# Tracked firefighting robot

**Who needs it and why**
- Fire brigades, many of them volunteer, must get water into halls, tunnels and yards that are too dangerous for a crew.
- They need a radio-controlled battery crawler with a tilting load deck and a water monitor. The monitor comes off when the deck is needed for kit.

**What it must do**
- Throw 2,700 L/min at 8 bar. The pipework must stand 16 bar.
- Aim at least 40 degrees to each side, and from level to at least 80 degrees up.
- Stand against its own jet on level ground with a factor of 1.5.
- Carry 400 kg with the monitor off, on a clear deck of at least 450 x 750 mm, no more than 400 mm above the ground.
- Tilt that load by at least 20 degrees.
- Drive at 2 km/h, climb a 20 degree ramp fully loaded, and mount a 100 mm kerb.
- Drive steadily for 90 minutes on one charge, with the monitor switched on.
- Stop, hold its place and shut off the water by itself if the radio fails or the stop button is pressed.

**Limits**
- Passes a doorway 850 mm wide. Length up to 1,400 mm without the hose.
- Up to 500 kg ready to run, for a tail lift.
- Electrics to IP65.
- Hose connection: Storz B to DIN 14308, on a G 2 1/2 thread.

**Making and owning it**
- 40 a year, at a middle price: brigades compare offers, but a breakdown at a fire costs more than a few saved parts.
- The maker is a small steel fabrication and machine shop, with no budget for hardened moulds or press dies.
- Brigades service it in their own garage with hand tools and a hoist.

---

**The jet against the weight**

I start with the jet, because it can throw the robot on its back. 2,700 L/min is 45 kg/s, and 8 bar drives it at about 40 m/s, so it pushes back with 45 x 40 = 1,800 N. A level nozzle 856 mm above the ground turns that into 1,540 N m about the rear sprockets. A 400 kg robot with its centre of mass 490 mm ahead of them holds 1,920 N m. That is a factor of 1.25, and the brief wants 1.5.

Ballast would have to bring the mass to about 480 kg, which leaves only 20 kg below the tail lift's limit. Fold-out legs would stop the robot driving while it sprays. I let the controller throttle the main valve instead. At that factor a level jet could have 6.6 bar; it is held to 6.2. From 13 degrees up, the jet presses the front down enough to allow 8 bar: 1,800 x (0.856 cos 13 - 0.72 sin 13) = 1,210 N m. A relief valve caps surges at 9.3 bar, where a level jet still takes only 1,790 N m.

**What fits between the tracks**

The tracks stand 244 mm high. Batteries 222 mm high on top of them would put the deck above 460 mm, so batteries and motors go down between the tracks. Two 12 V, 160 Ah blocks side by side take 356 mm, and the hull becomes 400 mm wide. With 140 mm tracks and their outer beams, the robot is 740 mm wide over the pivot bolts. The deck lies at 332 mm.

Hull, table and module frame are S235 sheet and plate of 3 to 10 mm, laser-cut, bent and welded. At 40 a year that needs no tooling, but it keeps every shape to flat plates and straight bends. The hull's nose is bevelled to stay within 108 mm of the idler axis, inside the track's 122, so rubber meets a kerb before steel does.

The batteries get a room of their own ahead of a welded bulkhead, because they give off gas on charge. It has 26 cm² of inlet in the nose and 24 cm² of outlet high in the left side. The isolator, contactor, relays and track motors lie in the sealed drive bay behind it.

**Driving**

Each track has a 500 W, 2,800 rpm motor on a 50:1 gearbox. A ten-tooth sprocket moves the track 600 mm a turn, so 56 rpm gives 2.0 km/h. The motor gives 1.7 x 50 x 0.92 = 78 N m continuously and about 235 N m at 80 A. Loaded to 740 kg on 20 degrees, each side needs 740 x 9.81 x sin 20 x 0.0955 / 2 = 119 N m before rolling resistance. That is short-time duty. I estimate 205 N m for a loaded turn on asphalt, which is close to the peak. The spring brakes hold 5 x 50 = 250 N m a side.

The sprocket overhangs its bearings. At peak torque the track pulls with 2.5 kN, and the outer bearing takes 2.5 x 70.5 / 29 = 6 kN. Two roller bearings on a 25 mm C45 shaft carry it in a housing of their own, so the gearbox doesn't.

Eight steel road wheels run in four rockers that swing 6 degrees each way. One M12 screw under each beam tensions the track.

**Lifting the table**

The table hinges at the front. 400 kg at its middle is 494 mm behind the hinge: 1,940 N m, plus about 180 for the table itself. The actuator acts on a lever of 353 mm when the table is down, its worst position, so it needs 6.0 kN. I choose an 8 kN screw actuator. A hydraulic cylinder would be smaller, but needs a pump, a tank and a valve to hold the load; the screw locks by itself. Its 200 mm stroke, less 3 mm of idle run at the bottom, tilts the table by 22 degrees.

The actuator swings from 34 to 51 degrees as it lifts. A rubber boot in the lid would have to follow that and stay tight. I stand the actuator in a drained well, welded off from the drive bay, so the bay stays shut at any table angle.

**Turning the water**

The feed is DN80 stainless pipe, 88.9 x 3. At 16 bar its wall sees 1.6 x 82.9 / 6 = 22 MPa. The monitor's waterway is 55 mm, and a fixed baffle leaves a ring gap of 1,160 mm² at the nozzle.

A plain side outlet would be simpler, but a jet only 40 mm off the pan axis twists it with 72 N m. The worm drive gives 5 x 50 x 0.28 = 70. So a gooseneck carries the water out to the left and an elbow brings it back: the jet line crosses both axes, and the motors turn only friction and the nozzle's weight. These two curved pieces are sand-cast in A356, each round one core, with 6 mm walls. The swivel housings are milled and the spindles turned. A worm lead of 4.6 degrees locks both axes at rest without a brake. Whether they creep while the jet shakes them is to be tested; if so, the motors need brakes.

The pan bearings take the jet's whole lever. With the tilt swivel's 38 mm spacing the upper one would see 11.3 kN against a static rating of 12.7. I make the pan swivel 25 mm longer, and the load falls to 1,800 x 263 / 63 = 7.5 kN.

**Wiring, assembly and service**

The contactor feeds only the motor driver. A separate stop relay feeds the brakes and the monitor, so current that the motors give back downhill can't hold the brakes open. A coiled umbilical follows the rising table, and the leads across the pan joint lie in loose loops on the cover.

The weldments are coated first. Then come track frames, gearmotors, wheels and tracks; then electrics, batteries, actuator and lids; then the table; last the finished module, held by four spring plungers. To hoist out the 48 kg batteries, the module comes off first; then six screws free the table from outside, and six side screws free the battery lid.

**Check against the brief**

- Flow: missed for a flat jet, which gets about 2,380 L/min at 6.2 bar. From 13 degrees up, straight ahead on level rough ground, 8 bar is allowed if the pull test there bears it out; turned aside, facing uphill, or with the table raised, the nozzle must stand higher. At 19 m/s the monitor's bends may cost about 2 bar, but the relief valve opens at 8.5, so the nozzle probably gets neither its 8 bar nor 2,700 L/min at any angle; to be tested. The relief valve and the controller's pressure limits must rise by the loss measured, and the pump must give as much more. Whether 2,380 L/min will do for a flat jet, and 1,760 or less on wet smooth floors, is a question for the buyer, since more takes ballast.
- Factor of 1.5: against tipping, throttling gives 1.51 to 1.61 on calculation, but with an estimated centre of mass, so it isn't shown until the robot has been weighed. A surge to 9.3 bar leaves a level jet only 1,920 / 1,790 = 1.07; the buyer must say whether 1.5 has to hold there too, which would take about 560 kg, or 570 with the monitor turned aside, and so break the limit of 500. With the monitor turned 45 degrees aside, 8 bar at 13 degrees up would tip the robot over the track's edge with 920 N m, and the weight holds 400 x 9.81 x 0.339 = 1,330, a factor of 1.4. Turned aside, the controller therefore gives 8 bar only from 16 degrees up: 1,800 x (0.605 cos 16 - 0.339 sin 16) = 879 N m, a factor of barely 1.5, so the tipping test must settle the angle. Below that, 6.2 bar takes at most 1,395 x 0.605 = 844 N m. Against sliding, the factor needs a friction of 1,754 x 1.5 / 4,329 = 0.61 at 8 bar and 13 degrees up, so it is missed on wet smooth floors. The controller therefore starts with a limit of 3.4 bar, where a level jet needs only 765 x 1.5 / 3,924 = 0.29, and the operator raises it only on rough ground; that leaves 1,760 L/min. Whether a wet smooth floor gives 0.29 isn't known, so there the factor still counts as missed. Pull tests on both, wet, straight and 45 degrees aside, must set the limits. The throttling depends on sensors and software, and needs a tipping test both ways.
- Pipework at 16 bar: pipe wall met, at 22 MPa against a proof stress of about 200 for 304; the whole line is to be pressure-tested, with a plug in place of the relief valve.
- Aim: met, 45 degrees each way and 0 to 89 up.
- Deck: met, 518 x 849 mm clear, at 332 mm. Its load of 400 kg is to be tested.
- Tilt: 22 degrees by geometry; with the full load, to be tested. The weak spot is the bar that spreads the actuator's thrust: welded to the table plate it is 12 mm thick, and at its screw holes half of the thrust's upright part, 6.0 x sin 34 = 3.4 kN, bends it with an average of about 1,700 x 255 / 5,090 = 85 MPa.
- Speed: 2.0 km/h at the motors' rated speed, with nothing to spare when the batteries' voltage sags; to be timed near the end of a charge, and if it falls short, the gearboxes need a lower ratio. Ramp: torque suffices for a minute or two; motor heating to be tested. Kerb: to be tested.
- Running time: 2 x 26 A for the tracks, 10 for the monitor and about 2 for brakes and controls take 96 Ah of 160 in 90 minutes. At 64 A a lead battery gives clearly less than its rating, so the margin is thin; the maker's discharge table must show 96 Ah at that current before release; to be tested.
- Stopping: met for the drive; the water's delay is open. The spray head on the mast branches off ahead of the main valve, and with only a hand valve it would spray on. So the mast has a ball valve with an electric drive, which the stop relay feeds and a spring closes. The brakes close at once, but both water valves take 10 s. A faster valve would hammer the hose, so I have to ask the buyer if 10 s will do; if not, the surge of a quicker one must be worked out.
- Hose: met, Storz B on G 2 1/2. Doorway: met, 740 mm. Length: met, about 1,230 mm from umbilical to level nozzle.
- Mass: 400 kg by design. My piece-by-piece sum is nearer 420. Both meet the limit.
- IP65: intended for drive bay, controllers and monitor, to be tested. Missed for the battery room, which must breathe; its poles are covered. The pole boots and the fuse's cover are bedded in neutral silicone on the battery cases and round the leads, afresh after each change of battery or fuse, and must pass the IP65 test in place.
- Service: by the order of assembly, hand tools and a hoist are enough to change the batteries; the other jobs must be tried in a garage before release.
- Price: not costed. Brushing the edges of the large sheets by hand will add labour.

The model that follows still has the relief valve at 8.5 bar, with nothing added for the loss in the monitor's bends, and can't be released until that loss is measured and added to the valve's setting and the controller's limits.

design.py (build123d, millimetres) builds the pieces and their assembly, and ends with product, the parts list, where each made piece names the folder of its shop programs. Its other words: bodies: what moves as one, the first standing still; joins: how the copies of a body hold; joints: a tree, each at 0 in the pose drawn; stops: copies that meet at the end of a range; loops: pins that close a linkage; couples: gears, screws, belts and cables; rolls: how it runs on the floor; cables: drawn only; order: each copy with the way it comes from, and how far; show: about six seconds of the product at work; along: threaded on before the wire is fixed; carries: the load of its use; yearly: how many are made in a year; spec: the ratings, loads, sizes and flows of such a product; drives: what moves each axis; tools: tool points with their payload. Part 1 of 5:

FILE: design.py
"""Tracked firefighting robot: a battery crawler with a tilting table, and a water monitor module pinned on it.

x points to the robot's right, y forward; y = 0 is the hull's rear face. Lengths in mm, angles in degrees.
"""

import functools
import math

from build123d import *


# ---- Hull
HULL_HALF, HULL_LENGTH, HULL_BOTTOM, HULL_TOP = 200, 1010, 52, 305
PLATE = 5  # hull, track frames
HULL_IN, FLOOR = HULL_HALF - PLATE, HULL_BOTTOM + PLATE
EDGE_BREAK = 0.3  # on the cut edges of the large outer sheets, which are brushed by hand
WELD_LAND = 4  # the sides stand out by this, for the fillet weld
NOSE_Y, NOSE_Z = 978, 150  # the bevelled nose lies within R108 of the idlers' axis, so the tracks meet a kerb first
BULKHEAD, BULKHEAD_Y = 4, 471  # a gas-tight wall between the drive bay and the battery room
POLE_GLANDS, POLE_GLAND_Z = (-179, 179), 292  # plus, minus; the electrics panel lifts out between them
AIR_SLOT, AIR_INLETS, AIR_OUTLETS = 8, (56, 24, 6), (102, 16, 3)  # length, pitch, count: 26 and 24 cm2, where EN 62485 asks for 22 each
AIR_OUTLET_AT, ROOM_DRAIN_AT = (595, 278), (185, 498)  # high in the left side, under the table's overhang
RIM_WIDTH, RIM, CROSS_STRIP = 20, 6, 24
GASKET_FOAM, GASKET, LID, LID_LIMITER = 3, 2, 3, (6.2, 9)
RIM_TOP = HULL_TOP + RIM
LID_TOP = RIM_TOP + GASKET + LID
LID_SEAM, LID_GAP = 487, 1  # the drive bay and the battery room each have a lid that comes off under the raised table
LID_SCREWS = [(s * x, y) for s in (1, -1) for x, ys in ((188, (12, 168, 324, 479)), (48, (12, 140, 270, 390)), (70, (479,))) for y in ys]
LID_PLAY, LID_FLANGE_TO, LID_FLANGE_Z = 0.3, 895, 284  # the battery lid's flanges hang outside the hull
LID_HALF = HULL_HALF + LID_PLAY + LID
SIDE_SCREWS, SIDE_SCREW_Z = [115 + 192 * k for k in range(5)], 297  # the row under the table's edge
SADDLE_YS, LID_SIDE_YS = SIDE_SCREWS[:2], SIDE_SCREWS[2:]  # two hold the saddles of the module's harness, three the battery lid
SADDLE_EYE = (9, 17)
WELL, WELL_HALF, WELL_MOUTH, WELL_RIM = 3, 35, (125, 395), (23, 14)  # the table's actuator stands in a drained well that is welded off from the drive bay
WELL_FLOOR = ((133, FLOOR), (133, 83), (WELL_MOUTH[1] + WELL, 253), (WELL_MOUTH[1] + WELL, HULL_TOP))  # its dry faces, (y, z)
WELL_ROOF = ((WELL_MOUTH[0] - WELL, HULL_TOP), (WELL_MOUTH[0] - WELL, 287), (PLATE, 148), (PLATE, 120))
WELL_DRAIN_Y, WELL_PORT = 112, (160, 285)
REST_AT, REST, REST_SADDLE = 240, (50, 36, 6), (46, 20)
DRAIN_AT = (80, 300)
DOUBLER, DOUBLER_HALF, DOUBLER_SPAN = 8, 100, (360, 455)  # takes the screws of the electrics panel
BUFFERS = [(s * 185, y) for s in (1, -1) for y in (110, 680)]  # over the rim
PLUG_AT, PLUG_CUTOUT, PLUG_SCREWS = (113, 240), (68, 34), (83, 32)  # size 10B bulkhead housing
KEY_AT, STOP_AT, ISOLATOR_AT = (8, 262), (25, 220), (-116, 262)
CHARGE_AT, RELEASE_AT = (-127, 222), (-42, 250)
AERIAL_AT, AERIAL_Z, AERIAL_PORT = (-320, -35), 300, (28, 280)  # the receiver's aerial stands on an arm, clear of table and track at the left rear corner
PANEL_HOLE, OPERATOR_LONG = 22.3, 45  # IEC 60947-5-1 operators

# ---- Batteries and electrics
BATTERY = (170, 485, 222)
BATTERY_X, POLE_X, POLE_Y, POLE_HEIGHT = 93, 48, -200, 18  # the poles stand at the rear, where the raised table leaves 190 over them
TRAY_PLATE, TRAY_HALF, TRAY_FROM, TRAY_TO = 6, 189, 520, 970
BATTERY_PLAY, BATTERY_TAPE = 2, 3  # foam tape in the tray takes up the cases' tolerance
BATTERY_Y = BULKHEAD_Y + BULKHEAD + BATTERY_PLAY + BATTERY[1] / 2
CLAMP_RODS, CLAMP_ROD = (BATTERY_Y - 110, BATTERY_Y + 110), 245  # each rod is screwed through the tray's middle strip into the floor
CLAMP, CLAMP_BARS, CLAMP_SPINE = 8, (340, 50), 30  # at 2 g each rod takes 0.95 kN, and the bars 95 MPa
PLUG_WELD, PLUG_WELD_YS = (30, 7), [y + s * 32 for y in CLAMP_RODS for s in (1, -1)]  # slots in the floor, welded shut to that strip
PANEL, PANEL_FACE, PANEL_HALF, PANEL_TOP = 4, 465, 164, 275
PANEL_FOOT_X, PANEL_FOOT_WIDE = 80, 36
PANEL_SCREWS = [(s * PANEL_FOOT_X, y) for s in (1, -1) for y in (376, 400)]
DRIVER_AT, DRIVER_SCREWS = (86, 215), (136, 90)
FUSE_AT, FUSE_SCREWS = (-88, 240), 136
CONTACTOR_AT, RECEIVER_AT, RELAY_AT, LEVEL_AT, UNIT_SCREWS = (-25, 118), (95, 112), (-115, 172), (-115, 112), 72
HULL_BOX_AT, HULL_BOX_Z = (-134, 200), 240  # the hull's controller lies lid up on a shelf over the left motor
BOX_SHELF_Z, BOX_SHELF_YS = 262, [HULL_BOX_AT[1] + s * 48 for s in (1, -1)]

# ---- Running gear
TRACK_X, TRACK_WIDTH, TRACK_PITCH, TRACK_LINKS = 280, 140, 60, 38
AXLE_Z, SPROCKET_Y, SPROCKET_TEETH = 122, 70, 10
TRACK_SPAN = (TRACK_LINKS - SPROCKET_TEETH) * TRACK_PITCH / 2
IDLER_Y = SPROCKET_Y + TRACK_SPAN
TRACK_INNER, TRACK_CARCASS, HORN = 88, 18, 16
FRAME_HALF = 75  # from the track's middle to the inner plate and to the beam
FRAME_IN, BEAM_IN = TRACK_X - FRAME_HALF, TRACK_X + FRAME_HALF
BEAM_OUT, BEAM_TOP, BEAM_EDGE, BEAM_FLANGE = BEAM_IN + PLATE, 190, 178, (108, 740, 46)
PIVOTS, PIVOT_Z = (330, 595), 85
POSTS, POST_Z, POST_D = (330, 635), 140, 36
PILOT_D, PILOT_FLATS = 20, 17  # the inner plate locates each post and pin by its end, and holds it against turning
ROCKER_SWING, ROCKER_PLATE, ROCKER_HALF, WHEEL_ARM, POST_PLAY = 6, 6, 57.5, 60, 1
WHEEL_D, WHEEL_HALF, WHEEL_BEARING = 70, 56, 45
WAIST_HALF, WAIST_D = 32, WHEEL_D - 2 * HORN - 4
WHEEL_Z = AXLE_Z - TRACK_INNER + WHEEL_D / 2
HUB_HALF = FRAME_HALF - 1.7  # leaves the bush's flange 0.2 of play
BUSH_SEAT = HUB_HALF - 17
RAIL_SCREWS = (780, 818, 856, 894)
RAIL_FROM, RAIL_TO, RAIL_SIDE, GUIDE_PLATE = 727, 932, 20, 20  # two rails and their cross plate tie the beam to the hull
BLOCK_SPAN, BLOCK_HIGH, BLOCK_IN, AXLE_HALF = (-95, 18), 40, 36, 47
YOKE, YOKE_SCREW_AT, YOKE_SCREWS = 12, 45.5, 20  # it joins the two axle blocks, which then hold the axle captive and square
# One screw moves the idler 15 forward, or 35 back to change the track. It lies outward of the axle and under the beam's edge, where a spanner swings 35 degrees
TENSION_AT, TENSION_SCREW = (25, -40), 80
IDLER_BEARING, IDLER_SPACER = 11, 10.8
SLIDE_Y, SLIDE_X, SLIDE_SCREWS, SLIDE_SEAT, SLIDE_HOLE = 463, 335, 32, 9, 8.1
TOP_SLIDE, LOWER_SLIDE, LOWER_SLIDE_Z = (150, 30, 20), (66, 42, 28), 57
BRACKET, BRACKET_WEB = 6, 316
DRIVE_SHAFT, DRIVE_PCD, DRIVE_BEARINGS, DRIVE_HOUSING = 25, 85, (-3, 26), 51  # size 50 reducer: bore 25, four M8 on 85
DRIVE_SPIGOT, DRIVE_FLANGE, DRIVE_FLANGE_TOP, DRIVE_REBATE = 60, 106, 8, (98, 2)  # the rebate takes an O-ring 98 x 2.5
BONDED_SEALS = {6: (6.7, 10, 1), 8: (8.7, 14, 1), 10: (10.7, 16, 1.5), 12: (12.7, 18, 1.5)}  # bore, outside, thickness
SPROCKET_THICK, SPROCKET_PCD, HUB_END, END_PLATE = 20, 68, 300, 6
HUB_NOSE, HUB_STEP = 38, (36, 1.5)  # the shaft seal runs on the nose; an O-ring 36 x 2 lies round the step, under the end plate, and shuts the keyway
DRIVE_KEYS = ((150, 50), (274, 45))  # x, length; DIN 6885 A 8 x 7
REDUCER_WIDE, REDUCER_CENTRES, REDUCER_RATIO, BOWDEN_EYE = 92, 50, 50, 73
MOTOR_X, MOTOR_Z = HULL_IN - REDUCER_WIDE / 2, AXLE_Z + REDUCER_CENTRES

# ---- Table
TABLE, TABLE_HALF, TABLE_FROM, TABLE_TO, DECK, RAIL_TOP, LIP_BOTTOM = 4, 273, -38, 1019, 332, 400, 288
UNDERSIDE = DECK - TABLE
LIP_HALF, LIP_BEND, LIP_RELIEF = 268, 230, 10  # the rear lip is wider than its bend, with a slot at each end
PLUNGERS, PLUNGER_Z = (205, 885), 378
PLUNGER_HOLE, PIN_HOLE = 17, 10.6  # each plunger is set on its hole in the module, then locked between two nuts
STOP_WALL_Y, STOP_SCREWS, STOP_SCREW_Z, STOP_PAD = 150, (226, 242), 459, 15
HINGE_Y, HINGE_Z, HINGE_LUG = 985, 285, 10
LUG_IN = HULL_HALF + 2
TABLE_BAR, TABLE_BAR_SPAN = 8, (212, 464)
TAB, EYE_SLOT = 5, 6.2  # the play in the actuator's slotted eyes takes up the plate's tolerance, its coat and the lean from welding
ACTUATOR_FOOT, ACTUATOR_SLOPE, ACTUATOR_LENGTH, TABLE_STROKE = (58, 86), 34, 370, 200  # the stroke tilts the table by 22 degrees
IDLE_STROKE, TAB_SLOT = 3, 6  # with the table on its buffers, the rod runs on in a slot to its end switch, so it never pulls the table down
ACTUATOR_HEAD = (ACTUATOR_FOOT[0] + ACTUATOR_LENGTH * math.cos(math.radians(ACTUATOR_SLOPE)), ACTUATOR_FOOT[1] + ACTUATOR_LENGTH * math.sin(math.radians(ACTUATOR_SLOPE)))
EYE_HALF, TAB_BASE, TAB_LEANS, CLIP_GROOVE = 14, 50, (-13, -5), (-28.4, -29.5)
SHOE, SHOE_SCREWS, SHOE_YS = (60, 80, 8), (36, 56), (52, 350)  # both of the actuator's tabs stand on shoes that are screwed from outside
FOOT_SCREWS, HEAD_SCREWS = [[(s * SHOE_SCREWS[0] / 2, y + t * SHOE_SCREWS[1] / 2) for s in (1, -1) for t in (1, -1)] for y in SHOE_YS]

# ---- Module
FRAME, MODULE_HALF, MODULE_FROM, MODULE_TO, MODULE_TOP = 3, 258, 170, 930, 459
MODULE_IN, MODULE_FLOOR = MODULE_HALF - FRAME, DECK + FRAME
COVER, HOUSING_FROM, HOUSING_TO, HOUSING_BOTTOM, HOUSING_TOP, HOUSING_CHAMFER = 2, 308, 905, 437, 592, 57
END_IN, COVER_HALF, COVER_SCREW_X = 157, 178, 163
COVER_GAP, COVER_HOLE = 1.5, 109  # between the two covers, and round the monitor's base
COVER_SCREWS = ((335, 510, 685), (815, 875))
HANDLES, HANDLE_Z, HANDLE_SCREWS = (319, 771), 448, 64
HANDLE_HOLES = [y + s * HANDLE_SCREWS / 2 for y in HANDLES for s in (-1, 1)]
PIPE_D, PIPE_WALL, PIPE_Z, PIPE_FROM, ELBOW_R = 88.9, 3, 436, 75, 114  # DN80 pipe, EN 10253 elbow
MAIN_VALVE_Y, MAIN_VALVE_LONG, MAIN_VALVE_BORE, SENSOR_Y = 430, 46, 80, 650  # wafer butterfly valve DN80, EN 558 series 20
VALVE_FLANGE, VALVE_FLANGE_SIDE, VALVE_PCD = 14, 148, 160  # four of the M16 of DN80 PN16; faced after welding
VALVE_FACES = (MAIN_VALVE_Y - MAIN_VALVE_LONG / 2, MAIN_VALVE_Y + MAIN_VALVE_LONG / 2)
STRAP_Y, STRAP_WIDE, STRAP_SCREW_X = 195, 30, 68  # the feed pipe slides in its saddle while the valve's bolts are drawn up; then a lined strap holds it down
STRAP_LINER, STRAP_CROWN = 3, PIPE_Z + PIPE_D / 2 + 2.5  # the liner is squeezed by 0.5
RELIEF_Y, RELIEF_FACE, RELIEF_BORE, RELIEF_PORT = 570, 80, 40, 60  # the relief valve blows out through the module's left side
RELIEF_THREAD, RELIEF_PITCH, RELIEF_DEEP = 47.803, 2.309, 20  # G 1 1/2
INLET_THREAD, INLET_PITCH, STORZ_Y = 75.184, 2.309, 4  # G 2 1/2, for a Storz B coupling
INLET_LONG, INLET_NECK, INLET_ROOT = 53, (23, 29), 71.5
HOSE_D, HOSE_RUN, HOSE_SAG, HOSE_CLAMP = 86, 660, 62, 50
MAST_Y, MAST_HOLE, MAST_THREAD, MAST_PITCH, MAST_CORE = 137, 25, 20.955, 1.814, 19.1  # G 1/2
MAST_BORE = 12  # a thick wall, since the crew will lean on the mast
SOCKET_TOP, VALVE_Z, MAST_TOP = 512, 597, 925
VALVE_LONG, THREAD_DEEP, MAST_THREADED = 55, 13, 18
MAST_LONG = MAST_TOP - VALVE_Z - VALVE_LONG / 2 + THREAD_DEEP
SHELF_TOP, SHELF_HALF, SHELF_FROM, CONSOLE_FEET = 588, 104, 236, (122, 278)
LAMP_AT, BEACON_AT, JUNCTION_AT, JUNCTION_SCREWS = (-26, 262), (74, 268), (-48, 528), 104
POST_AT, POST_SIDE, POST_TOP, POST_CAP, CAMERA_Z = (165, 252), 50, 531, 10, 645
CAMERA_THREAD, CAMERA_PITCH, CAMERA_STUD = 9.52, 1.588, 10  # 3/8-16 UNC, ISO 1222
SOCKET_BLOCK_Y, SOCKET_BLOCK_Z, CAMERA_PILOT = -8, (478, 522), (-10, -28, 30)
COVER_GLAND_AT = (60, 620)
LEG_X, LEG = 72, 6

# ---- Monitor
MONITOR_Y, TILT_Z = 790, 856
PAN_ANGLE, TILT_ANGLE = -15, 50
PAN_TRAVEL, TILT_TRAVEL = (-45, 45), (0, 89)
FLANGE_D, FLANGE_PCD, FLANGE_Z, FLANGE_TOP = 185, 145, PIPE_Z + ELBOW_R, 566  # DN65 PN16, four M16
BASE_FLANGE, PAN_SWIVEL_Z, PAN_DRIVE, TILT_DRIVE = 12, 609, -120, 30
WATERWAY, CAST_WALL = 55, 6
SWIVEL_D, SWIVEL_LONG, SWIVEL_BORE, SWIVEL_PCD, SWIVEL_SCREWS = 104, 56, 85, 95, (60, 120, 180, 240, 300)
SWIVEL_BEARINGS, JOURNAL, BEARING_LIP, RING_FIT = (4, 42), 65, 74, 0.02  # the outer rings slide in
PAN_DROP = 25  # the pan swivel is so much longer at its foot: a level jet puts 7.5 kN on its upper bearing, whose C0 is 12.7
LEAK_ROOM, LEAK_FLOOR, WEEP, WEEP_Z, WEEP_ANGLE = 76, -5, 3, -3, 270  # what passes the seal runs out before it reaches a bearing
FACE_SEAL, FACE_SEAL_DEEP = 81.2, 1.2  # rebate for an O-ring 76 x 2.5, which keeps the spray off the upper bearing
STOP_ANGLE, STOP_Z, STOP_DOG, STOP_TIP, NIPPLE_ANGLE = 90, 19, 7, 37.6, 150
STOP_COLLAR, COLLAR_SPAN, NOTCH_ROOT, NOTCH_TOP = 81, (15, 21.5), 67, 23  # the stop screw's dog runs in a notch of the spindle's collar
SPIGOT, SOCKET_DEEP, SOCKET_D, CORED, DOG_AT = 64, 30, 84, 58, 12.5
SPIGOT_FIT, TAIL_FIT = 0.1, 0.3  # a spigot leaves room for the anodised layer; the turning tail touches its bore only through the seal
DOG_SEAT, DOG_DEEP, DOG_CLOCK = 7.2, 2.5, 45  # four dog-point screws lock each spigot in its socket
DOG_ANGLES = range(DOG_CLOCK, 360, 90)
SEAL_FROM, SEAL_GROOVE, SEAL_ROOT = 3, 3.3, 60  # groove for an O-ring 60 x 2.5 in the spindle's tail
SOCKET_GROOVE = 68  # for an O-ring 63 x 2.5, beyond the screws' holes
SPINDLE_TOP, SPINDLE_TAIL = SWIVEL_LONG + 1 + SOCKET_DEEP, -14
WHEEL_TEETH, MODULE, WHEEL_FACE, WHEEL_MID, WORM_PITCH_D, BACKLASH = 50, 1.6, 14, 31, 20, 0.12
WHEEL_RIM, WHEEL_BORE, WHEEL_HUB, WHEEL_PRESS = 84.5, 66, 71, 0.03  # 5.2 of rim lies under the roots, 1.5 times the teeth's depth
WHEEL_SHOULDER, TANG, TANG_ANGLES = 76, (10, 6), (3, 133)  # two tangs on the wheel's face drive in slots of the spindle's shoulder, at 40 MPa: width, length
TANG_FLOOR, TANG_SLOT, TANG_SLOT_Z = 33.2, 18, 21
WORM_LEAD, WORM_HALF, WORM_TIP, WORM_BORE, WORM_DEEP = math.pi * MODULE, 16, 1.2, 8.03, 19
MOTOR_KEY, MOTOR_KEY_AT, MOTOR_KEYWAY = (16, 3, 3), (2.2, 12.5), 5.4  # DIN 6885 A: length, width, height; its floor and its middle on the shaft; the roof in the worm
LEAD_ANGLE = math.degrees(math.atan(MODULE / WORM_PITCH_D))
WORM_CENTRES, BOSS_HALF, BOSS_SIDE, BOSS_SCREWS, WORM_SEAT = 50, 50, 46, 36, 10
ADAPTER, WORM_CAP, MOTOR_PCD, WORM_GRUB, KNOB_GRUB = 16, 9, 32, 56, 6
WORM_SEAL, WORM_END, KNOB_RIM, KNOB_LONG, KNOB_FLATS = (12, 22, 7), -78, (11, 20), 27, 17
TILT_SWIVEL_X = -121
BEND_R, NECK_R, NECK_FLANGE, DOME_TOP, DOME_CAP = 40, 46, 18, 770, 58
DOME_BEAD, DOME_BEAD_Z = 94, 690
CAP_THICK, CAP_PCD, CAP_RECESS, CAP_WAY = 6, 42, (26, 1.6), 16  # the recess takes an O-ring 22 x 2
NECK_BOSSES, NECK_BOSS_Y, BOX_SPACER = ((-4, 716), (-133, 768)), -50, 15
BOX, BOX_WALL, BOX_FLOOR, BOX_SCREWS, BOX_LID = (136, 88, 46), 5, 8, (122, 74), 3
BOX_FOAM, BOX_GASKET, BOX_LIMITER = 2, 1.4, (4.2, 7)
BOX_AT, RADIO_AT, RADIO_SCREWS, RADIO_THICK, BOX_PLATE = (-78, 724), (-88, 803), 100, 24, 5
BOX_PORTS, PORT_Z = ((14, -BOX[1] / 2, -90), (40, -BOX[1] / 2, -90), (BOX[0] / 2, 0, 0), (40, BOX[1] / 2, 90)), 35  # M16 x 1.5: place, and the way it faces
BOARD, BOARD_SCREWS, BOARD_Z, PILOT_AT = (104, 70, 1.6), (92, 58), 14, (-14, 28)
OUTLET_FACE = 108
SPIDER, SPIDER_PLAY = 8, 0.3
BARREL_SHOULDER, BARREL_END, BARREL_D, BARREL_SEAL, BARREL_ROOT = 158, 272, 72, 222, 68
BARREL_PLAY, GUIDE_RINGS, GUIDE_WIDE, GUIDE_ROOT = 0.5, (181, 237), 8, 69  # the sleeve runs on two rings of PTFE tape, clear of the barrel
SLEEVE_STROKE, NOZZLE_TIP, BUMPER_WIDE = 20, 308, 13
BUMPER_BORE, BUMPER_BARB = 98, 2.5
COLLAR_D, COLLAR_WIDE, COLLAR_EAR, COLLAR_REACH, COLLAR_AT = 98, 28, 10, 70, (112, 254)
BAFFLE_AT = 263  # leaves a ring gap of 1,160 mm2: 2,700 L/min at 8 bar

# ---- Standard parts
CLEARANCE = {3: 3.4, 4: 4.5, 5: 5.5, 6: 6.6, 8: 9, 10: 11, 12: 13, 16: 18}
CAP_HEAD = {3: (5.5, 2.5), 4: (7, 3), 5: (8.5, 4), 6: (10, 5), 8: (13, 6), 10: (16, 8), 12: (18, 10)}  # ISO 4762: head, key
BUTTON_HEAD = {4: (7.6, 2.2, 2.5), 5: (9.5, 2.75, 3), 6: (10.5, 3.3, 4), 8: (14, 4.4, 5)}  # ISO 7380: head, height, key
HEXAGON = {6: (10, 4, 5.2), 8: (13, 5.3, 6.8), 10: (16, 6.4, 8.4), 12: (18, 7.5, 10.8), 16: (24, 10, 14.8)}  # flats, head, nut
CLINCH = {4: (7.9, 2, 5.4), 5: (8.7, 2, 6.4), 6: (11, 4, 8.7)}  # body, height, shank
BEARINGS = {"7001": (12, 28, 8), "71902": (15, 28, 7), "6202": (15, 35, 11), "6204": (20, 47, 14), "NJ205": (25, 52, 15), "61813": (65, 85, 10)}
SEAT_FIT, SLIP_FIT = 0.01, 0.05  # a bearing's seat is so much tighter, a sliding shaft so much thinner
STANDING, HANGING = (Align.CENTER, Align.CENTER, Align.MIN), (Align.CENTER, Align.CENTER, Align.MAX)
SIDES = (1, -1)  # right, left


# ======================================================================== sketching aids


def polar(radius, angle):
    return radius * math.cos(math.radians(angle)), radius * math.sin(math.radians(angle))


def grid(a, b):
    return [(s * a / 2, t * b / 2) for s in (1, -1) for t in (1, -1)]


def outline(*corners):
    """A face through corners (x, y); a third number rounds that corner, or bevels it if it is negative."""
    spots, runs = [Vector(c[0], c[1]) for c in corners], []
    for k, corner in enumerate(corners):
        here, size = spots[k], corner[2] if len(corner) > 2 else 0
        back, on = (spots[k - 1] - here).normalized(), (spots[(k + 1) % len(spots)] - here).normalized()
        half = math.acos(max(-1, min(1, back.dot(on)))) / 2
        reach = size / math.tan(half) if size > 0 else -size
        crown = here + (back + on).normalized() * (size / math.sin(half) - size) if size > 0 else None
        runs.append((here + back * reach, crown, here + on * reach))
    edges = []
    for (a, crown, b), following in zip(runs, runs[1:] + runs[:1]):
        if crown is not None:
            edges.append(Edge.make_three_point_arc(a, crown, b))
        elif (b - a).length > 1e-6:
            edges.append(Edge.make_line(a, b))
        if (following[0] - b).length > 1e-6:
            edges.append(Edge.make_line(b, following[0]))
    face = Face(Wire(edges))
    return face if face.normal_at().Z > 0 else -face


def lathe(*corners):
    """Half the section of a turned piece, from corners (diameter, z[, radius or -bevel])."""
    return Plane.XZ * outline(*[(c[0] / 2, *c[1:]) for c in corners])


def strip(thickness, *path):
    """The section of a bent sheet: one face follows path, the metal lies to its left; the inner radius is one thickness."""
    spots = [Vector(*p) for p in path]
    ways = [(b - a).normalized() for a, b in zip(spots, spots[1:])]
    face, back = [], []
    for spot, before, after in zip(spots, ways[:1] + ways, ways + ways[-1:]):
        turn, mean = before.cross(after).Z, (before + after) / (1 + before.dot(after))
        radii = (0, 0) if abs(turn) < 1e-9 else (2 * thickness, thickness) if turn > 0 else (thickness, 2 * thickness)
        face.append((spot.X, spot.Y, radii[0]))
        back.append((spot.X - mean.Y * thickness, spot.Y + mean.X * thickness, radii[1]))
    return outline(*face, *back[::-1])


def cut_edges(sheet, thickness):
    """The edges round a sheet and its cut-outs, on both faces; holes under 25 across keep their full seat for screws and seals."""
    beside = {}
    for face in sheet.faces():
        for edge in face.edges():
            beside.setdefault(edge, []).append(face.normal_at(edge @ 0.5))
    square = [edge for edge, normals in beside.items() if len(normals) == 2 and abs(normals[0].dot(normals[1])) < 0.5]
    return [edge for edge in square if not (edge.is_closed and edge.length < 25 * math.pi) and abs(edge.length - thickness) > 0.001]


def panel(u0, u1, v0, v1, radius=0):
    return outline((u0, v0, radius), (u1, v0, radius), (u1, v1, radius), (u0, v1, radius))


def front(y):
    """The plane of (x, z) at y; its normal points to the rear."""
    return Plane.XZ.offset(-y)


def facing(at, z, x=None):
    return Location(Plane(origin=at, z_dir=z, x_dir=x))


def across(side, x, y, z, way=1):
    """A place on the right or left side, with its z pointing outward (way = -1: inward) and its x forward."""
    return facing((side * x, y, z), (side * way, 0, 0), (0, 1, 0))


def radial(radius, angle, z):
    """A place on a cylinder about z, with its own z pointing away from the axis."""
    return Rot(0, 0, angle) * Pos(radius, 0, z) * Rot(0, 90, 0)


def tapped(d, depth):
    """A blind tapped hole that goes down from z = 0: the thread, then the tap drill's run-out and point."""
    pitch = {3: 0.5, 4: 0.7, 5: 0.8, 6: 1, 8: 1.25, 10: 1.5, 12: 1.75}[d]
    core, floor = d - pitch, depth + 2 * pitch
    with BuildPart() as hole:
        revolve(lathe((0, 0), (d, 0), (d, -depth), (core, -depth), (core, -floor), (0, -floor - 0.3 * core)), Axis.Z)
    return hole.part


def dog_seats(z):
    """The places of the four flat-bottomed seats in a spigot, on its own x and y."""
    return [radial(SPIGOT / 2, a - DOG_CLOCK, z) for a in DOG_ANGLES]


# ======================================================================== hull


def frame_holes():
    """Holes that the hull's side and the inner plate share: (y, z, diameter)."""
    return [(y, AXLE_Z, CLEARANCE[6]) for y in RAIL_SCREWS]


def frame_bolts():
    """Where the posts and the rocker pins stand on the hull: (y, z)."""
    return [(y, POST_Z) for y in POSTS] + [(y, PIVOT_Z) for y in PIVOTS]


def nose():
    """The middle of the hull's bevel, with z pointing out of it."""
    return facing((0, (NOSE_Y + HULL_LENGTH) / 2, (HULL_BOTTOM + NOSE_Z) / 2), (0, NOSE_Z - HULL_BOTTOM, NOSE_Y - HULL_LENGTH), (1, 0, 0))


def make_hull_floor(edge_break=EDGE_BREAK):
    long, pitch, count = AIR_INLETS
    with BuildPart() as floor:
        extrude(Plane.YZ * strip(PLATE, (0, HULL_TOP), (0, HULL_BOTTOM), (NOSE_Y, HULL_BOTTOM), (HULL_LENGTH, NOSE_Z), (HULL_LENGTH, HULL_TOP)), HULL_IN, both=True)
        with BuildSketch(front(PLATE)):
            with Locations(PLUG_AT):
                RectangleRounded(*PLUG_CUTOUT, 3)
                with GridLocations(*PLUG_SCREWS, 2, 2):
                    Circle(4 / 2)  # M4
            with Locations(KEY_AT, STOP_AT, CHARGE_AT, RELEASE_AT, ISOLATOR_AT):
                Circle(PANEL_HOLE / 2)
        extrude(amount=PLATE, mode=Mode.SUBTRACT)
        with BuildSketch(Plane(nose())):
            with GridLocations(pitch, 0, count, 1):
                SlotOverall(long, AIR_SLOT, rotation=90)  # air into the battery room
        extrude(amount=-PLATE, mode=Mode.SUBTRACT)
        with BuildSketch(Plane.XY.offset(FLOOR)):
            with Locations(DRAIN_AT):
                Circle(10 / 2)  # for the drive bay's one-way drain valve
            with Locations(*[(s * ROOM_DRAIN_AT[0], ROOM_DRAIN_AT[1]) for s in SIDES]):
                Circle(AIR_SLOT / 2)
            with Locations((0, WELL_DRAIN_Y)):
                SlotOverall(2 * WELL_HALF - 10, 2 * AIR_SLOT)
            with Locations(*FOOT_SCREWS):
                Circle(CLEARANCE[8] / 2)
            with Locations(*[(0, y) for y in CLAMP_RODS]):
                Circle(6 / 2)  # M6
            with Locations(*[(0, y) for y in PLUG_WELD_YS]):
                SlotOverall(*PLUG_WELD, rotation=90)
        extrude(amount=-PLATE, mode=Mode.SUBTRACT)
        if edge_break:
            chamfer(cut_edges(floor.part, PLATE), edge_break)
    return floor.part


def make_floor_doubler():
    with BuildPart() as doubler:
        extrude(panel(-DOUBLER_HALF, DOUBLER_HALF, *DOUBLER_SPAN, 10), DOUBLER)
        with Locations(*spots(PANEL_SCREWS, DOUBLER)):
            Hole(6 / 2)  # M6
    return doubler.part


def hull_side_plate():
    low, ahead = HULL_BOTTOM - WELD_LAND, HULL_LENGTH + WELD_LAND
    slant = WELD_LAND * math.tan(math.atan2(NOSE_Z - HULL_BOTTOM, HULL_LENGTH - NOSE_Y) / 2)
    reducer = [(SPROCKET_Y + u, AXLE_Z + v, CLEARANCE[8]) for u, v in (polar(DRIVE_PCD / 2, a) for a in range(45, 360, 90))]
    with BuildPart() as side:
        with BuildSketch():
            add(outline((-WELD_LAND, low, 4), (NOSE_Y + slant, low, 2 * PLATE + WELD_LAND), (ahead, NOSE_Z - 1, 2 * PLATE + WELD_LAND), (ahead, HULL_TOP, 4), (-WELD_LAND, HULL_TOP, 4)))
            for y, z, d in frame_holes() + reducer + [(*at, CLEARANCE[12]) for at in frame_bolts()] + [(SPROCKET_Y, AXLE_Z, DRIVE_SPIGOT + 0.3), (HINGE_Y, HINGE_Z, 12.5)]:
                with Locations((y, z)):
                    Circle(d / 2, mode=Mode.SUBTRACT)
            with Locations(*[(y, SIDE_SCREW_Z) for y in LID_SIDE_YS]):
                Circle(6 / 2, mode=Mode.SUBTRACT)  # M6
        extrude(amount=PLATE)
    return side.part


def make_hull_side(edge_break=EDGE_BREAK):
    with BuildPart() as side:
        add(hull_side_plate())
        with Locations(*[(y, SIDE_SCREW_Z, PLATE) for y in SADDLE_YS]):
            Hole(CLEARANCE[6] / 2)
        if edge_break:
            chamfer(cut_edges(side.part, PLATE), edge_break)
    return side.part


def make_left_hull_side(edge_break=EDGE_BREAK):
    long, pitch, count = AIR_OUTLETS
    with BuildPart() as side:
        add(hull_side_plate())
        with BuildSketch():
            with Locations(AERIAL_PORT):
                Circle(16 / 2)  # M16 x 1.5
            with Locations(*[(y, BOX_SHELF_Z) for y in BOX_SHELF_YS]):
                Circle(CLEARANCE[6] / 2)
            with Locations(AIR_OUTLET_AT), GridLocations(0, pitch, 1, count):
                SlotOverall(long, AIR_SLOT)
        extrude(amount=PLATE, mode=Mode.SUBTRACT)
        if edge_break:
            chamfer(cut_edges(side.part, PLATE), edge_break)
    return side.part


def make_aerial_arm():
    x, y = AERIAL_AT
    with BuildPart() as arm:
        with BuildSketch():
            add(outline((-HULL_HALF, 4), (-HULL_HALF, 52), (x - 26, y + 10, 16), (x - 8, y - 25, 16)))
            with Locations(AERIAL_AT):
                Circle(16.2 / 2, mode=Mode.SUBTRACT)
        extrude(amount=PLATE)
    return arm.part


def make_bulkhead():
    with BuildPart() as wall:
        with BuildSketch():
            add(panel(-HULL_IN, HULL_IN, FLOOR, HULL_TOP))
            with Locations(*[(x, POLE_GLAND_Z) for x in POLE_GLANDS]):
                Circle(16 / 2, mode=Mode.SUBTRACT)  # M16 x 1.5
        extrude(amount=BULKHEAD)
    return wall.part


def make_well_floor():
    with BuildPart() as floor:
        extrude(Plane.YZ * strip(WELL, *WELL_FLOOR), WELL_HALF, both=True)
    return floor.part


def make_well_roof():
    with BuildPart() as roof:
        extrude(Plane.YZ * strip(WELL, *WELL_ROOF), WELL_HALF, both=True)
    return roof.part


def make_well_side():
    ahead = [(y + WELD_LAND, z - 2 * (FLOOR < z < HULL_TOP)) for y, z in WELL_FLOOR]
    (mouth, _), (_, knee), (_, eaves), _ = WELL_ROOF
    with BuildPart() as side:
        with BuildSketch():
            add(outline((PLATE, FLOOR, PLATE), *ahead, (mouth - WELD_LAND, HULL_TOP), (mouth - WELD_LAND, knee + 2), (PLATE, eaves + 6)))
            with Locations(WELL_PORT):
                Circle(16.2 / 2, mode=Mode.SUBTRACT)  # the drive bay's vent on the right, the actuator's lead on the left
        extrude(amount=WELL / 2, both=True)
    return side.part


def on_well_floor(along):
    """A place on the wet face of the well's slope, with its z along the slope."""
    (y, z), (ahead, above) = WELL_FLOOR[1:3]
    return facing((0, y, z), (0, ahead - y, above - z), (-1, 0, 0)) * Pos(0, WELL, along)


def make_actuator_rest():
    (wide, high, thick), (middle, radius) = REST, REST_SADDLE
    with BuildPart() as rest:
        with BuildSketch():
            add(outline((-wide / 2, 0), (wide / 2, 0), (wide / 2, high, 3), (-wide / 2, high, 3)))
            with Locations((0, middle)):
                Circle(radius, mode=Mode.SUBTRACT)
        extrude(amount=thick / 2, both=True)
    return rest.part


def well_mouth(start, beside=0, ahead=0):
    return panel(-WELL_HALF - beside, WELL_HALF + beside, start, WELL_MOUTH[1] + ahead, 2)


def lid_ring(thickness, half, mouth, hole):
    """It runs round the hull, along the bulkhead and round the well."""
    inside = HULL_HALF - RIM_WIDTH
    with BuildPart() as ring:
        with BuildSketch():
            add(panel(-half, half, 0, HULL_LENGTH, 4))
            add(panel(-inside, inside, RIM_WIDTH, BULKHEAD_Y, 6), mode=Mode.SUBTRACT)
            add(panel(-inside, inside, BULKHEAD_Y + CROSS_STRIP, HULL_LENGTH - RIM_WIDTH, 2), mode=Mode.SUBTRACT)
            add(well_mouth(0, *WELL_RIM))
            add(well_mouth(mouth), mode=Mode.SUBTRACT)
            with Locations(*LID_SCREWS):
                Circle(hole / 2, mode=Mode.SUBTRACT)
        extrude(amount=thickness)
    return ring.part


def make_hull_rim():
    return lid_ring(RIM, HULL_HALF, WELL_MOUTH[0], 6)  # tapped M6


def make_lid_gasket():
    return lid_ring(GASKET_FOAM, HULL_HALF - LID, -RIM_WIDTH, LID_LIMITER[1] + 0.2)


def make_lid():
    """Over the drive bay. Its slot is open to the rear, so it slides forward off the actuator, and out to the side."""
    with BuildPart() as lid:
        with BuildSketch():
            add(panel(-HULL_HALF, HULL_HALF, 0, LID_SEAM, 4))
            add(well_mouth(-RIM_WIDTH), mode=Mode.SUBTRACT)
            with Locations(*LID_SCREWS):
                Circle(CLEARANCE[6] / 2, mode=Mode.SUBTRACT)
        extrude(amount=LID)
    return lid.part


def make_battery_lid():
    """The lowered table presses it on its gasket, and it is screwed from the sides; under the raised table it draws out to the rear."""
    (long, pitch, _), flat = AIR_OUTLETS, LID_HALF - 2 * LID
    with BuildPart() as lid:
        extrude(front(LID_FLANGE_TO) * strip(LID, (LID_HALF, LID_FLANGE_Z), (LID_HALF, LID_TOP), (-LID_HALF, LID_TOP), (-LID_HALF, LID_FLANGE_Z)), LID_FLANGE_TO - LID_SEAM - LID_GAP)
        fillet(lid.edges().filter_by(Axis.X).group_by(Axis.Z)[0], 4)
        extrude(Pos(0, 0, LID_TOP - LID) * outline((-flat, LID_FLANGE_TO), (flat, LID_FLANGE_TO), (flat, HULL_LENGTH, 4), (-flat, HULL_LENGTH, 4)), LID)
        with Locations(*[across(s, LID_HALF, y, SIDE_SCREW_Z) for s in SIDES for y in LID_SIDE_YS]):
            Hole(CLEARANCE[6] / 2, LID)
        with BuildSketch(Plane.YZ.offset(-LID_HALF)):
            with Locations((AIR_OUTLET_AT[0], AIR_OUTLET_AT[1] + pitch)):
                SlotOverall(long + 2, AIR_SLOT + 2)  # over the battery room's top outlet
        extrude(amount=LID, mode=Mode.SUBTRACT)
    return lid.part


def battery_foot(margin):
    x, y = BATTERY[0] / 2 + margin, BATTERY[1] / 2 + margin
    return panel(-x, x, -y, y, 6 + margin)


def make_battery_tray():
    """Open at the rear, where the bulkhead holds the batteries. It is welded along its outer edges, and its middle strip from below, through the floor."""
    with BuildPart() as tray:
        with BuildSketch():
            add(panel(-TRAY_HALF, TRAY_HALF, TRAY_FROM, TRAY_TO, 3))
            with Locations(*[(s * BATTERY_X, BATTERY_Y) for s in SIDES]):
                add(battery_foot(BATTERY_PLAY), mode=Mode.SUBTRACT)
            with Locations(*[(0, y) for y in CLAMP_RODS]):
                Circle(6 / 2, mode=Mode.SUBTRACT)  # M6
        extrude(amount=TRAY_PLATE)
    return tray.part


def make_battery_clamp():
    """An H: each of its bars lies across both batteries."""
    rods = [(0, y - BATTERY_Y) for y in CLAMP_RODS]
    with BuildPart() as clamp:
        with BuildSketch():
            Rectangle(CLAMP_SPINE, CLAMP_RODS[1] - CLAMP_RODS[0])
            with Locations(*rods):
                Rectangle(*CLAMP_BARS)
            fillet(vertices(), 10)
            with Locations(*rods):
                Circle(CLEARANCE[6] / 2, mode=Mode.SUBTRACT)
        extrude(amount=CLAMP)
    return clamp.part


def panel_threads():
    """M4 holes of the electrics panel: (x, z)."""
    return ([(DRIVER_AT[0] + u, DRIVER_AT[1] + v) for u, v in grid(*DRIVER_SCREWS)] + [(FUSE_AT[0] + s * FUSE_SCREWS / 2, FUSE_AT[1]) for s in SIDES]
            + [(x + s * UNIT_SCREWS / 2, z) for x, z in (CONTACTOR_AT, RECEIVER_AT, RELAY_AT, LEVEL_AT) for s in SIDES])


def make_electrics_panel():
    """It stands on two feet, which pass between the well and the brakes."""
    foot, back = FLOOR + DOUBLER, PANEL_FACE + PANEL
    with BuildPart() as board:
        with BuildSketch(front(back)):
            add(panel(-PANEL_HALF, PANEL_HALF, foot + 4 * PANEL, PANEL_TOP, 4))
            with Locations(*panel_threads()):
                Circle(4 / 2, mode=Mode.SUBTRACT)
        extrude(amount=PANEL)
        for s in SIDES:
            extrude(Plane.YZ.offset(s * PANEL_FOOT_X) * strip(PANEL, (DOUBLER_SPAN[0] + 4, foot), (back, foot), (back, foot + 5 * PANEL)), PANEL_FOOT_WIDE / 2, both=True)
        with Locations(*spots(PANEL_SCREWS, foot + PANEL)):
            Hole(CLEARANCE[6] / 2, PANEL)
    return board.part


def hull_box():
    return Pos(*HULL_BOX_AT, HULL_BOX_Z) * Rot(0, 0, 90)


def make_controller_shelf():
    (x, y), under = HULL_BOX_AT, HULL_BOX_Z - PANEL
    with BuildPart() as shelf:
        extrude(front(y + BOX[0] / 2) * strip(PANEL, (-HULL_IN, BOX_SHELF_Z + 12), (-HULL_IN, under), (x + BOX[1] / 2, under)), BOX[0])
        with Locations(*[hull_box() * Pos(*spot) for spot in grid(*BOX_SCREWS)]):
            Hole(4 / 2, PANEL)  # M4
        with Locations(*[across(-1, HULL_IN, at, BOX_SHELF_Z) for at in BOX_SHELF_YS]):
            Hole(6 / 2, PANEL)  # M6
    return shelf.part


def eye_tab(reach, lean, slot=0):
    """A tab for one of the actuator's slotted eyes: its pin is the origin, its foot lies reach below; a slot runs from the pin toward the actuator."""
    eye, toward = 10.5, 180 - ACTUATOR_SLOPE
    middle, far = Pos(*polar(slot / 2, toward)) * Rot(0, 0, toward), Vector(polar(slot, toward)) + polar(eye, 150)
    with BuildPart() as tab:
        with BuildSketch():
            with Locations((lean, -reach)):
                Rectangle(TAB_BASE, 2, align=(Align.CENTER, Align.MIN))
            add(outline((lean - TAB_BASE / 2, 2 - reach), (lean + TAB_BASE / 2, 2 - reach), polar(eye, 30), (far.X, far.Y)))
            for d, mode in ((2 * eye, Mode.ADD), (10.2, Mode.SUBTRACT)):
                with Locations(middle):
                    if slot:
                        SlotCenterToCenter(slot, d, mode=mode)
                    else:
                        Circle(d / 2, mode=mode)
        extrude(amount=TAB / 2, both=True)
    return tab.part


def make_floor_tab():
    return eye_tab(ACTUATOR_FOOT[1] - FLOOR - SHOE[2], TAB_LEANS[0])


def make_actuator_shoe():
    with BuildPart() as shoe:
        with BuildSketch():
            RectangleRounded(*SHOE[:2], 4)
            with GridLocations(*SHOE_SCREWS, 2, 2):
                Circle(8 / 2, mode=Mode.SUBTRACT)  # M8
        extrude(amount=SHOE[2])
    return shoe.part


def make_actuator_pin():
    with BuildPart() as pin:  # groove for a DIN 6799 clip, size 8
        revolve(lathe((0, 4), (16, 4, -0.5), (16, 0), (10, 0), (10, CLIP_GROOVE[0]), (8, CLIP_GROOVE[0]), (8, CLIP_GROOVE[1]), (10, CLIP_GROOVE[1]), (10, -33, -1), (0, -33)), Axis.Z)
    return pin.part


# ======================================================================== running gear


def double_d(play):
    """The section of a pilot with its two flats."""
    with BuildSketch() as section:
        Circle((PILOT_D + play) / 2)
        Rectangle(2 * PILOT_D, PILOT_FLATS + play, mode=Mode.INTERSECT)
    return section.sketch


def make_inner_plate(edge_break=EDGE_BREAK):
    with BuildPart() as plate:
        with BuildSketch():
            add(outline((-22, 58, 55), (RAIL_TO + 8, 58, 30), (RAIL_TO + 8, 186, 30), (-22, 186, 55)))
            for y, z, d in frame_holes() + [(SPROCKET_Y, AXLE_Z, DRIVE_FLANGE + 0.4)]:
                with Locations((y, z)):
                    Circle(d / 2, mode=Mode.SUBTRACT)
            with Locations(*frame_bolts()):
                add(double_d(0.25), mode=Mode.SUBTRACT)
        extrude(amount=PLATE)
        if edge_break:
            chamfer(cut_edges(plate.part, PLATE), edge_break)
    return plate.part


def make_right_beam(edge_break=EDGE_BREAK):
    start, end, wide = BEAM_FLANGE
    with BuildPart() as beam:
        with BuildSketch(Plane.YZ.offset(BEAM_IN)):
            add(outline((10, BEAM_EDGE, 3), (10, 169, 3), (28, 166, 2), (0, 144, 25), (0, 90, 40), (44, 60, 25), (180, 86, 250), (296, 64, 80), (370, 64, 12), (396, 114, 45), (468, 128, 150),
                        (540, 114, 45), (562, 64, 12), (628, 64, 40), (700, 87, 100), (790, 85, 200), (920, 62, 12), (938, 125, 50), (924, 160, 20), (890, BEAM_EDGE, 20)))
            for y, z, d in ([(SPROCKET_Y, AXLE_Z + 3, 30)] + [(y, PIVOT_Z, CLEARANCE[12]) for y in PIVOTS] + [(y, POST_Z, CLEARANCE[8]) for y in POSTS]
                            + [(y, AXLE_Z, CLEARANCE[6]) for y in RAIL_SCREWS]):
                with Locations((y, z)):
                    Circle(d / 2, mode=Mode.SUBTRACT)
        extrude(amount=PLATE)
        extrude(front(end) * strip(PLATE, (BEAM_OUT, BEAM_EDGE), (BEAM_OUT, BEAM_TOP), (BEAM_OUT - wide, BEAM_TOP)), end - start)  # top flange
        with Locations(*[(SLIDE_X, SLIDE_Y + s * SLIDE_SCREWS / 2, BEAM_TOP) for s in SIDES]):
            Hole(CLEARANCE[6] / 2)
        if edge_break:
            chamfer(cut_edges(beam.part, PLATE), edge_break)
    return beam.part


def make_left_beam(edge_break=EDGE_BREAK):
    with BuildPart() as beam:
        add(make_right_beam(edge_break))
        mirror(about=Plane.YZ, mode=Mode.REPLACE)
    return beam.part


def tapped_bar(d, pilot, flats, outer):
    """A bar between the inner plate and the beam, tapped in both ends; its pilot goes into the inner plate."""
    end, thin = -FRAME_HALF - pilot, PILOT_D - SLIP_FIT
    shoulder = [(thin, -FRAME_HALF), (d, -FRAME_HALF, -0.8)] if d > thin else []
    with BuildPart() as bar:
        revolve(lathe((0, end), (thin, end, -0.8), *shoulder, (d, FRAME_HALF, -0.8), (0, FRAME_HALF)), Axis.Z)
        with Locations(*[(0, s * (PILOT_FLATS + 4) / 2, end) for s in SIDES]):
            Box(PILOT_D, 4, flats, align=STANDING, mode=Mode.SUBTRACT)
        with Locations(Pos(0, 0, end) * Rot(180, 0, 0)):
            add(tapped(12, 24), mode=Mode.SUBTRACT)
        with Locations((0, 0, FRAME_HALF)):
            add(tapped(outer, 2 * outer + 2), mode=Mode.SUBTRACT)
    return bar.part


def spacer(bore, outside, length):
    with BuildPart() as sleeve:
        revolve(lathe((bore, 0, -0.3), (outside, 0, -0.3), (outside, length, -0.3), (bore, length, -0.3)), Axis.Z)
    return sleeve.part


def make_frame_post():
    return tapped_bar(POST_D, PLATE - 0.5, PLATE - 0.5, 8)  # its shoulder clamps the inner plate


def make_rocker_pin():
    return tapped_bar(PILOT_D - SLIP_FIT, PLATE, PLATE + 0.5, 12)  # its end bears on the hull


def make_rocker_hub():
    half = [(21, BUSH_SEAT), (23, BUSH_SEAT), (23, HUB_HALF, -0.5), (30, HUB_HALF, -0.5), (30, ROCKER_HALF), (35, ROCKER_HALF, -0.5)]
    with BuildPart() as hub:
        revolve(lathe(*half, *[(d, -z, *more) for d, z, *more in half[::-1]]), Axis.Z)
    return hub.part


def rocker_plate(k):
    """The pivot is the origin; a fork round the frame post above it stops the swing both ways."""
    up, ahead, drop = POST_Z - PIVOT_Z, POSTS[k] - PIVOTS[k], WHEEL_Z - PIVOT_Z
    reach, toward = math.hypot(ahead, up), math.degrees(math.atan2(up, ahead))
    fork, slot = ROCKER_SWING + math.degrees((POST_D / 2 + 15) / reach), ROCKER_SWING - math.degrees(POST_PLAY / reach)
    with BuildPart() as plate:
        with BuildSketch():
            add(outline((-WHEEL_ARM - 17, drop - 16, 14), (WHEEL_ARM + 17, drop - 16, 14), (WHEEL_ARM + 17, drop + 14, 14), (*polar(reach + 20, toward - fork), 5),
                        (*polar(reach + 20, toward + fork), 5), (-WHEEL_ARM - 17, drop + 14, 14)))
            SlotArc(CenterArc((0, 0), reach, toward - slot, 2 * slot), POST_D + 2 * POST_PLAY, mode=Mode.SUBTRACT)
            Circle(30.2 / 2, mode=Mode.SUBTRACT)
            with Locations((-WHEEL_ARM, drop), (WHEEL_ARM, drop)):
                Circle(CLEARANCE[8] / 2, mode=Mode.SUBTRACT)
        extrude(amount=ROCKER_PLATE / 2, both=True)
    return plate.part

def make_rear_rocker_plate():
    return rocker_plate(0)


def make_front_rocker_plate():
    return rocker_plate(1)


def make_road_wheel():
    seat = BEARINGS["6202"][1] - SEAT_FIT
    half = [(24, WHEEL_BEARING), (seat, WHEEL_BEARING), (seat, WHEEL_HALF, -0.5), (WHEEL_D, WHEEL_HALF, -2), (WHEEL_D, WAIST_HALF), (WAIST_D, WAIST_HALF)]
    with BuildPart() as wheel:
        revolve(lathe(*half, *[(d, -z, *more) for d, z, *more in half[::-1]]), Axis.Z)
    return wheel.part


def make_wheel_axle():
    seat = BEARINGS["6202"][0] + SEAT_FIT
    with BuildPart() as axle:
        revolve(lathe((0, ROCKER_HALF), (seat, ROCKER_HALF, -0.5), (seat, WHEEL_BEARING), (19, WHEEL_BEARING), (19, -WHEEL_BEARING), (seat, -WHEEL_BEARING),
                      (seat, -ROCKER_HALF, -0.5), (0, -ROCKER_HALF)), Axis.Z)
        with Locations(Pos(0, 0, ROCKER_HALF), Rot(180, 0, 0) * Pos(0, 0, ROCKER_HALF)):
            add(tapped(8, 18), mode=Mode.SUBTRACT)
    return axle.part


def make_idler():
    seat = BEARINGS["6204"][1] - SEAT_FIT
    half = [(40, IDLER_BEARING), (seat, IDLER_BEARING), (seat, 26, -0.5), (66, 26, -1), (66, 11, 4), (2 * TRACK_INNER, 11, -2)]
    with BuildPart() as idler:  # the rim runs between the track's horns
        revolve(lathe(*half, *[(d, -z, *more) for d, z, *more in half[::-1]]), Axis.Z)
    return idler.part


def make_idler_axle():
    seat = BEARINGS["6204"][0]
    half = [(0, AXLE_HALF), (seat - SLIP_FIT, AXLE_HALF, -1), (seat - SLIP_FIT, 27), (seat + SEAT_FIT, 26), (seat + SEAT_FIT, IDLER_BEARING), (26, IDLER_BEARING)]
    with BuildPart() as axle:
        revolve(lathe(*half, *[(d, -z, *more) for d, z, *more in half[::-1]]), Axis.Z)
    return axle.part


def make_idler_spacer():
    return spacer(20.2, 26, IDLER_SPACER)


def yoke_screws():
    """On an axle block's rear end, pointing out of it."""
    return [facing((BLOCK_SPAN[0], s * YOKE_SCREWS / 2, YOKE_SCREW_AT), (-1, 0, 0)) for s in SIDES]


def make_axle_block():
    """z runs from the track's middle toward the rail, x forward."""
    with BuildPart() as block:
        extrude(Pos(0, 0, BLOCK_IN) * panel(*BLOCK_SPAN, -BLOCK_HIGH / 2, BLOCK_HIGH / 2), FRAME_HALF - 0.5 - BLOCK_IN)
        with Locations((0, 0, BLOCK_IN)):
            Cylinder(20 / 2, AXLE_HALF - BLOCK_IN, align=STANDING, mode=Mode.SUBTRACT)
        extrude(Pos(0, 0, FRAME_HALF - RAIL_SIDE - 0.2) * panel(*BLOCK_SPAN, -RAIL_SIDE / 2 - 0.2, RAIL_SIDE / 2 + 0.2), RAIL_SIDE, mode=Mode.SUBTRACT)
        with Locations(*yoke_screws()):
            add(tapped(8, 16), mode=Mode.SUBTRACT)
    return block.part


def make_guide_rail():
    """In the axle block's coordinates."""
    with BuildPart() as rail:
        extrude(Pos(0, 0, FRAME_HALF - RAIL_SIDE) * panel(RAIL_FROM - IDLER_Y, RAIL_TO - IDLER_Y, -RAIL_SIDE / 2, RAIL_SIDE / 2), RAIL_SIDE)
        with Locations(*[(y - IDLER_Y, 0, FRAME_HALF) for y in RAIL_SCREWS]):
            Hole(6 / 2)  # M6
    return rail.part


def cross_plate(thickness, play, *holes):
    """A plate across the track frame, notched for both rails, with a lobe for the tension screw; x points outward, y up."""
    (u, v), half, high = TENSION_AT, FRAME_HALF - 0.5, 30
    with BuildPart() as plate:
        with BuildSketch():
            add(outline((-half, high, 4), (-half, -high, 4), (u - 45, -high, 10), (u - 18, v - 18, 8), (u + 16, v - 18, 8), (u + 24, -high, 6), (half, -high, 4), (half, high, 4)))
            with Locations(*[(s * FRAME_HALF, 0) for s in SIDES]):
                Rectangle(2 * (RAIL_SIDE + play), RAIL_SIDE + 2 * play, mode=Mode.SUBTRACT)
            for x, y, d in holes:
                with Locations((x, y)):
                    Circle(d / 2, mode=Mode.SUBTRACT)
        extrude(amount=thickness / 2, both=True)
    return plate.part


def make_guide_plate():
    return cross_plate(GUIDE_PLATE, 0, (*TENSION_AT, 12))  # M12


def make_idler_yoke():
    return cross_plate(YOKE, 1, *[(*at, CLEARANCE[8]) for at in grid(2 * YOKE_SCREW_AT, YOKE_SCREWS)])


def slide_block(length, wide, thick, corner):
    with BuildPart() as slide:
        with BuildSketch():
            RectangleRounded(length, wide, corner)
        extrude(amount=thick)
        chamfer(slide.edges().group_by(Axis.Z)[-1], 4)
        with Locations((-SLIDE_SCREWS / 2, 0, thick), (SLIDE_SCREWS / 2, 0, thick)):
            CounterBoreHole(SLIDE_HOLE / 2, 11 / 2, thick - SLIDE_SEAT)
    return slide.part


def make_top_slide():
    return slide_block(*TOP_SLIDE, 12)


def make_lower_slide():
    return slide_block(*LOWER_SLIDE, 14)


def make_slide_bracket():
    under = BEAM_TOP - PLATE
    with BuildPart() as bracket:
        extrude(Plane.XZ * strip(BRACKET, (BEAM_IN - PLATE - 2, under), (BRACKET_WEB - BRACKET, under), (BRACKET_WEB - BRACKET, LOWER_SLIDE_Z - 14)), 30, both=True)
        for s in SIDES:
            with Locations((SLIDE_X, s * SLIDE_SCREWS / 2, under), across(1, BRACKET_WEB, s * SLIDE_SCREWS / 2, LOWER_SLIDE_Z)):
                Hole(6 / 2, BRACKET)  # M6
    return bracket.part


def make_bearing_housing():
    """z = 0 is the inner plate's outer face; the flange passes through that plate, and seals on the hull's side."""
    seat, between = BEARINGS["NJ205"][1], DRIVE_BEARINGS[0] + BEARINGS["NJ205"][2]
    tip, (rebate, deep) = 0.5 - 2 * PLATE, DRIVE_REBATE
    with BuildPart() as housing:
        revolve(lathe((seat, tip, -0.5), (DRIVE_SPIGOT, tip, -0.5), (DRIVE_SPIGOT, -PLATE), (rebate, -PLATE), (rebate, deep - PLATE), (DRIVE_FLANGE, deep - PLATE, -0.5),
                      (DRIVE_FLANGE, DRIVE_FLANGE_TOP, -1), (66, DRIVE_FLANGE_TOP, 2), (66, DRIVE_HOUSING, -1), (seat, DRIVE_HOUSING, -0.8),
                      (seat, DRIVE_BEARINGS[1]), (46, DRIVE_BEARINGS[1]), (46, between), (seat, between)), Axis.Z)
        with Locations((0, 0, DRIVE_FLANGE_TOP)), PolarLocations(DRIVE_PCD / 2, 4, 45):
            Hole(CLEARANCE[8] / 2)
    return housing.part


def make_drive_shaft():
    """z is the distance from the robot's middle."""
    start, collar, end = HULL_IN - REDUCER_WIDE + 2, FRAME_IN + DRIVE_BEARINGS[0], HUB_END - 1
    slim, seat, seat_end = DRIVE_SHAFT - 0.03, DRIVE_SHAFT + SEAT_FIT, FRAME_IN + DRIVE_BEARINGS[1] + BEARINGS["NJ205"][2]
    with BuildPart() as shaft:
        revolve(lathe((0, start), (slim, start, -1), (slim, HULL_IN + 1), (31, HULL_IN + 1, -0.5), (31, collar), (seat, collar), (seat, seat_end), (slim, seat_end + 1),
                      (slim, end, -1), (0, end)), Axis.Z)
        with Locations((0, 0, end)):
            add(tapped(10, 26), mode=Mode.SUBTRACT)
        with BuildSketch(Plane.YZ.offset(DRIVE_SHAFT / 2 - 4)):
            for at, length in DRIVE_KEYS:
                with Locations((0, at)):
                    SlotOverall(length, 8, rotation=90)
        extrude(amount=5, mode=Mode.SUBTRACT)
    return shaft.part


def make_bearing_spacer():
    return spacer(25.2, 32, DRIVE_BEARINGS[1] - DRIVE_BEARINGS[0] - BEARINGS["NJ205"][2])


def make_sprocket_hub():
    """z is the distance from the robot's middle; the shaft seal runs on the nose."""
    nose, seat, (step, deep) = FRAME_IN + DRIVE_BEARINGS[1] + BEARINGS["NJ205"][2], TRACK_X - SPROCKET_THICK / 2, HUB_STEP
    with BuildPart() as hub:
        revolve(lathe((DRIVE_SHAFT, nose, -0.5), (33.5, nose), (HUB_NOSE, nose + 2), (HUB_NOSE, seat - 12), (90, seat - 12, -0.5), (90, seat, -0.5), (45, seat), (45, HUB_END - deep, -1),
                      (step, HUB_END - deep), (step, HUB_END), (DRIVE_SHAFT, HUB_END, -0.5)), Axis.Z)
        with Locations((0, 0, seat)), PolarLocations(SPROCKET_PCD / 2, 4, 45):
            Hole(10 / 2)  # M10
        with Locations((0, 0, nose)):
            Box(DRIVE_SHAFT / 2 + 3.3, 8, HUB_END - nose, align=(Align.MIN, Align.CENTER, Align.MIN), mode=Mode.SUBTRACT)
    return hub.part


def make_end_plate():
    with BuildPart() as plate:
        with BuildSketch():
            Circle(44 / 2)
            Circle(10.5 / 2, mode=Mode.SUBTRACT)
        extrude(amount=END_PLATE)
    return plate.part


def make_sprocket():
    with BuildPart() as sprocket:
        with BuildSketch():
            Circle(TRACK_INNER)
            with PolarLocations(0, SPROCKET_TEETH, 90):
                add(outline((TRACK_INNER - 4, -14), (TRACK_INNER + 13, -6, 4), (TRACK_INNER + 13, 6, 4), (TRACK_INNER - 4, 14)))
            fillet(vertices().filter_by(lambda v: abs(math.hypot(v.X, v.Y) - TRACK_INNER) < 0.01 and abs(v.Y) > 0.01), 6)
            Circle(45.3 / 2, mode=Mode.SUBTRACT)
            with PolarLocations(SPROCKET_PCD / 2, 4, 45):
                Circle(CLEARANCE[10] / 2, mode=Mode.SUBTRACT)
        extrude(amount=SPROCKET_THICK / 2, both=True)
    return sprocket.part
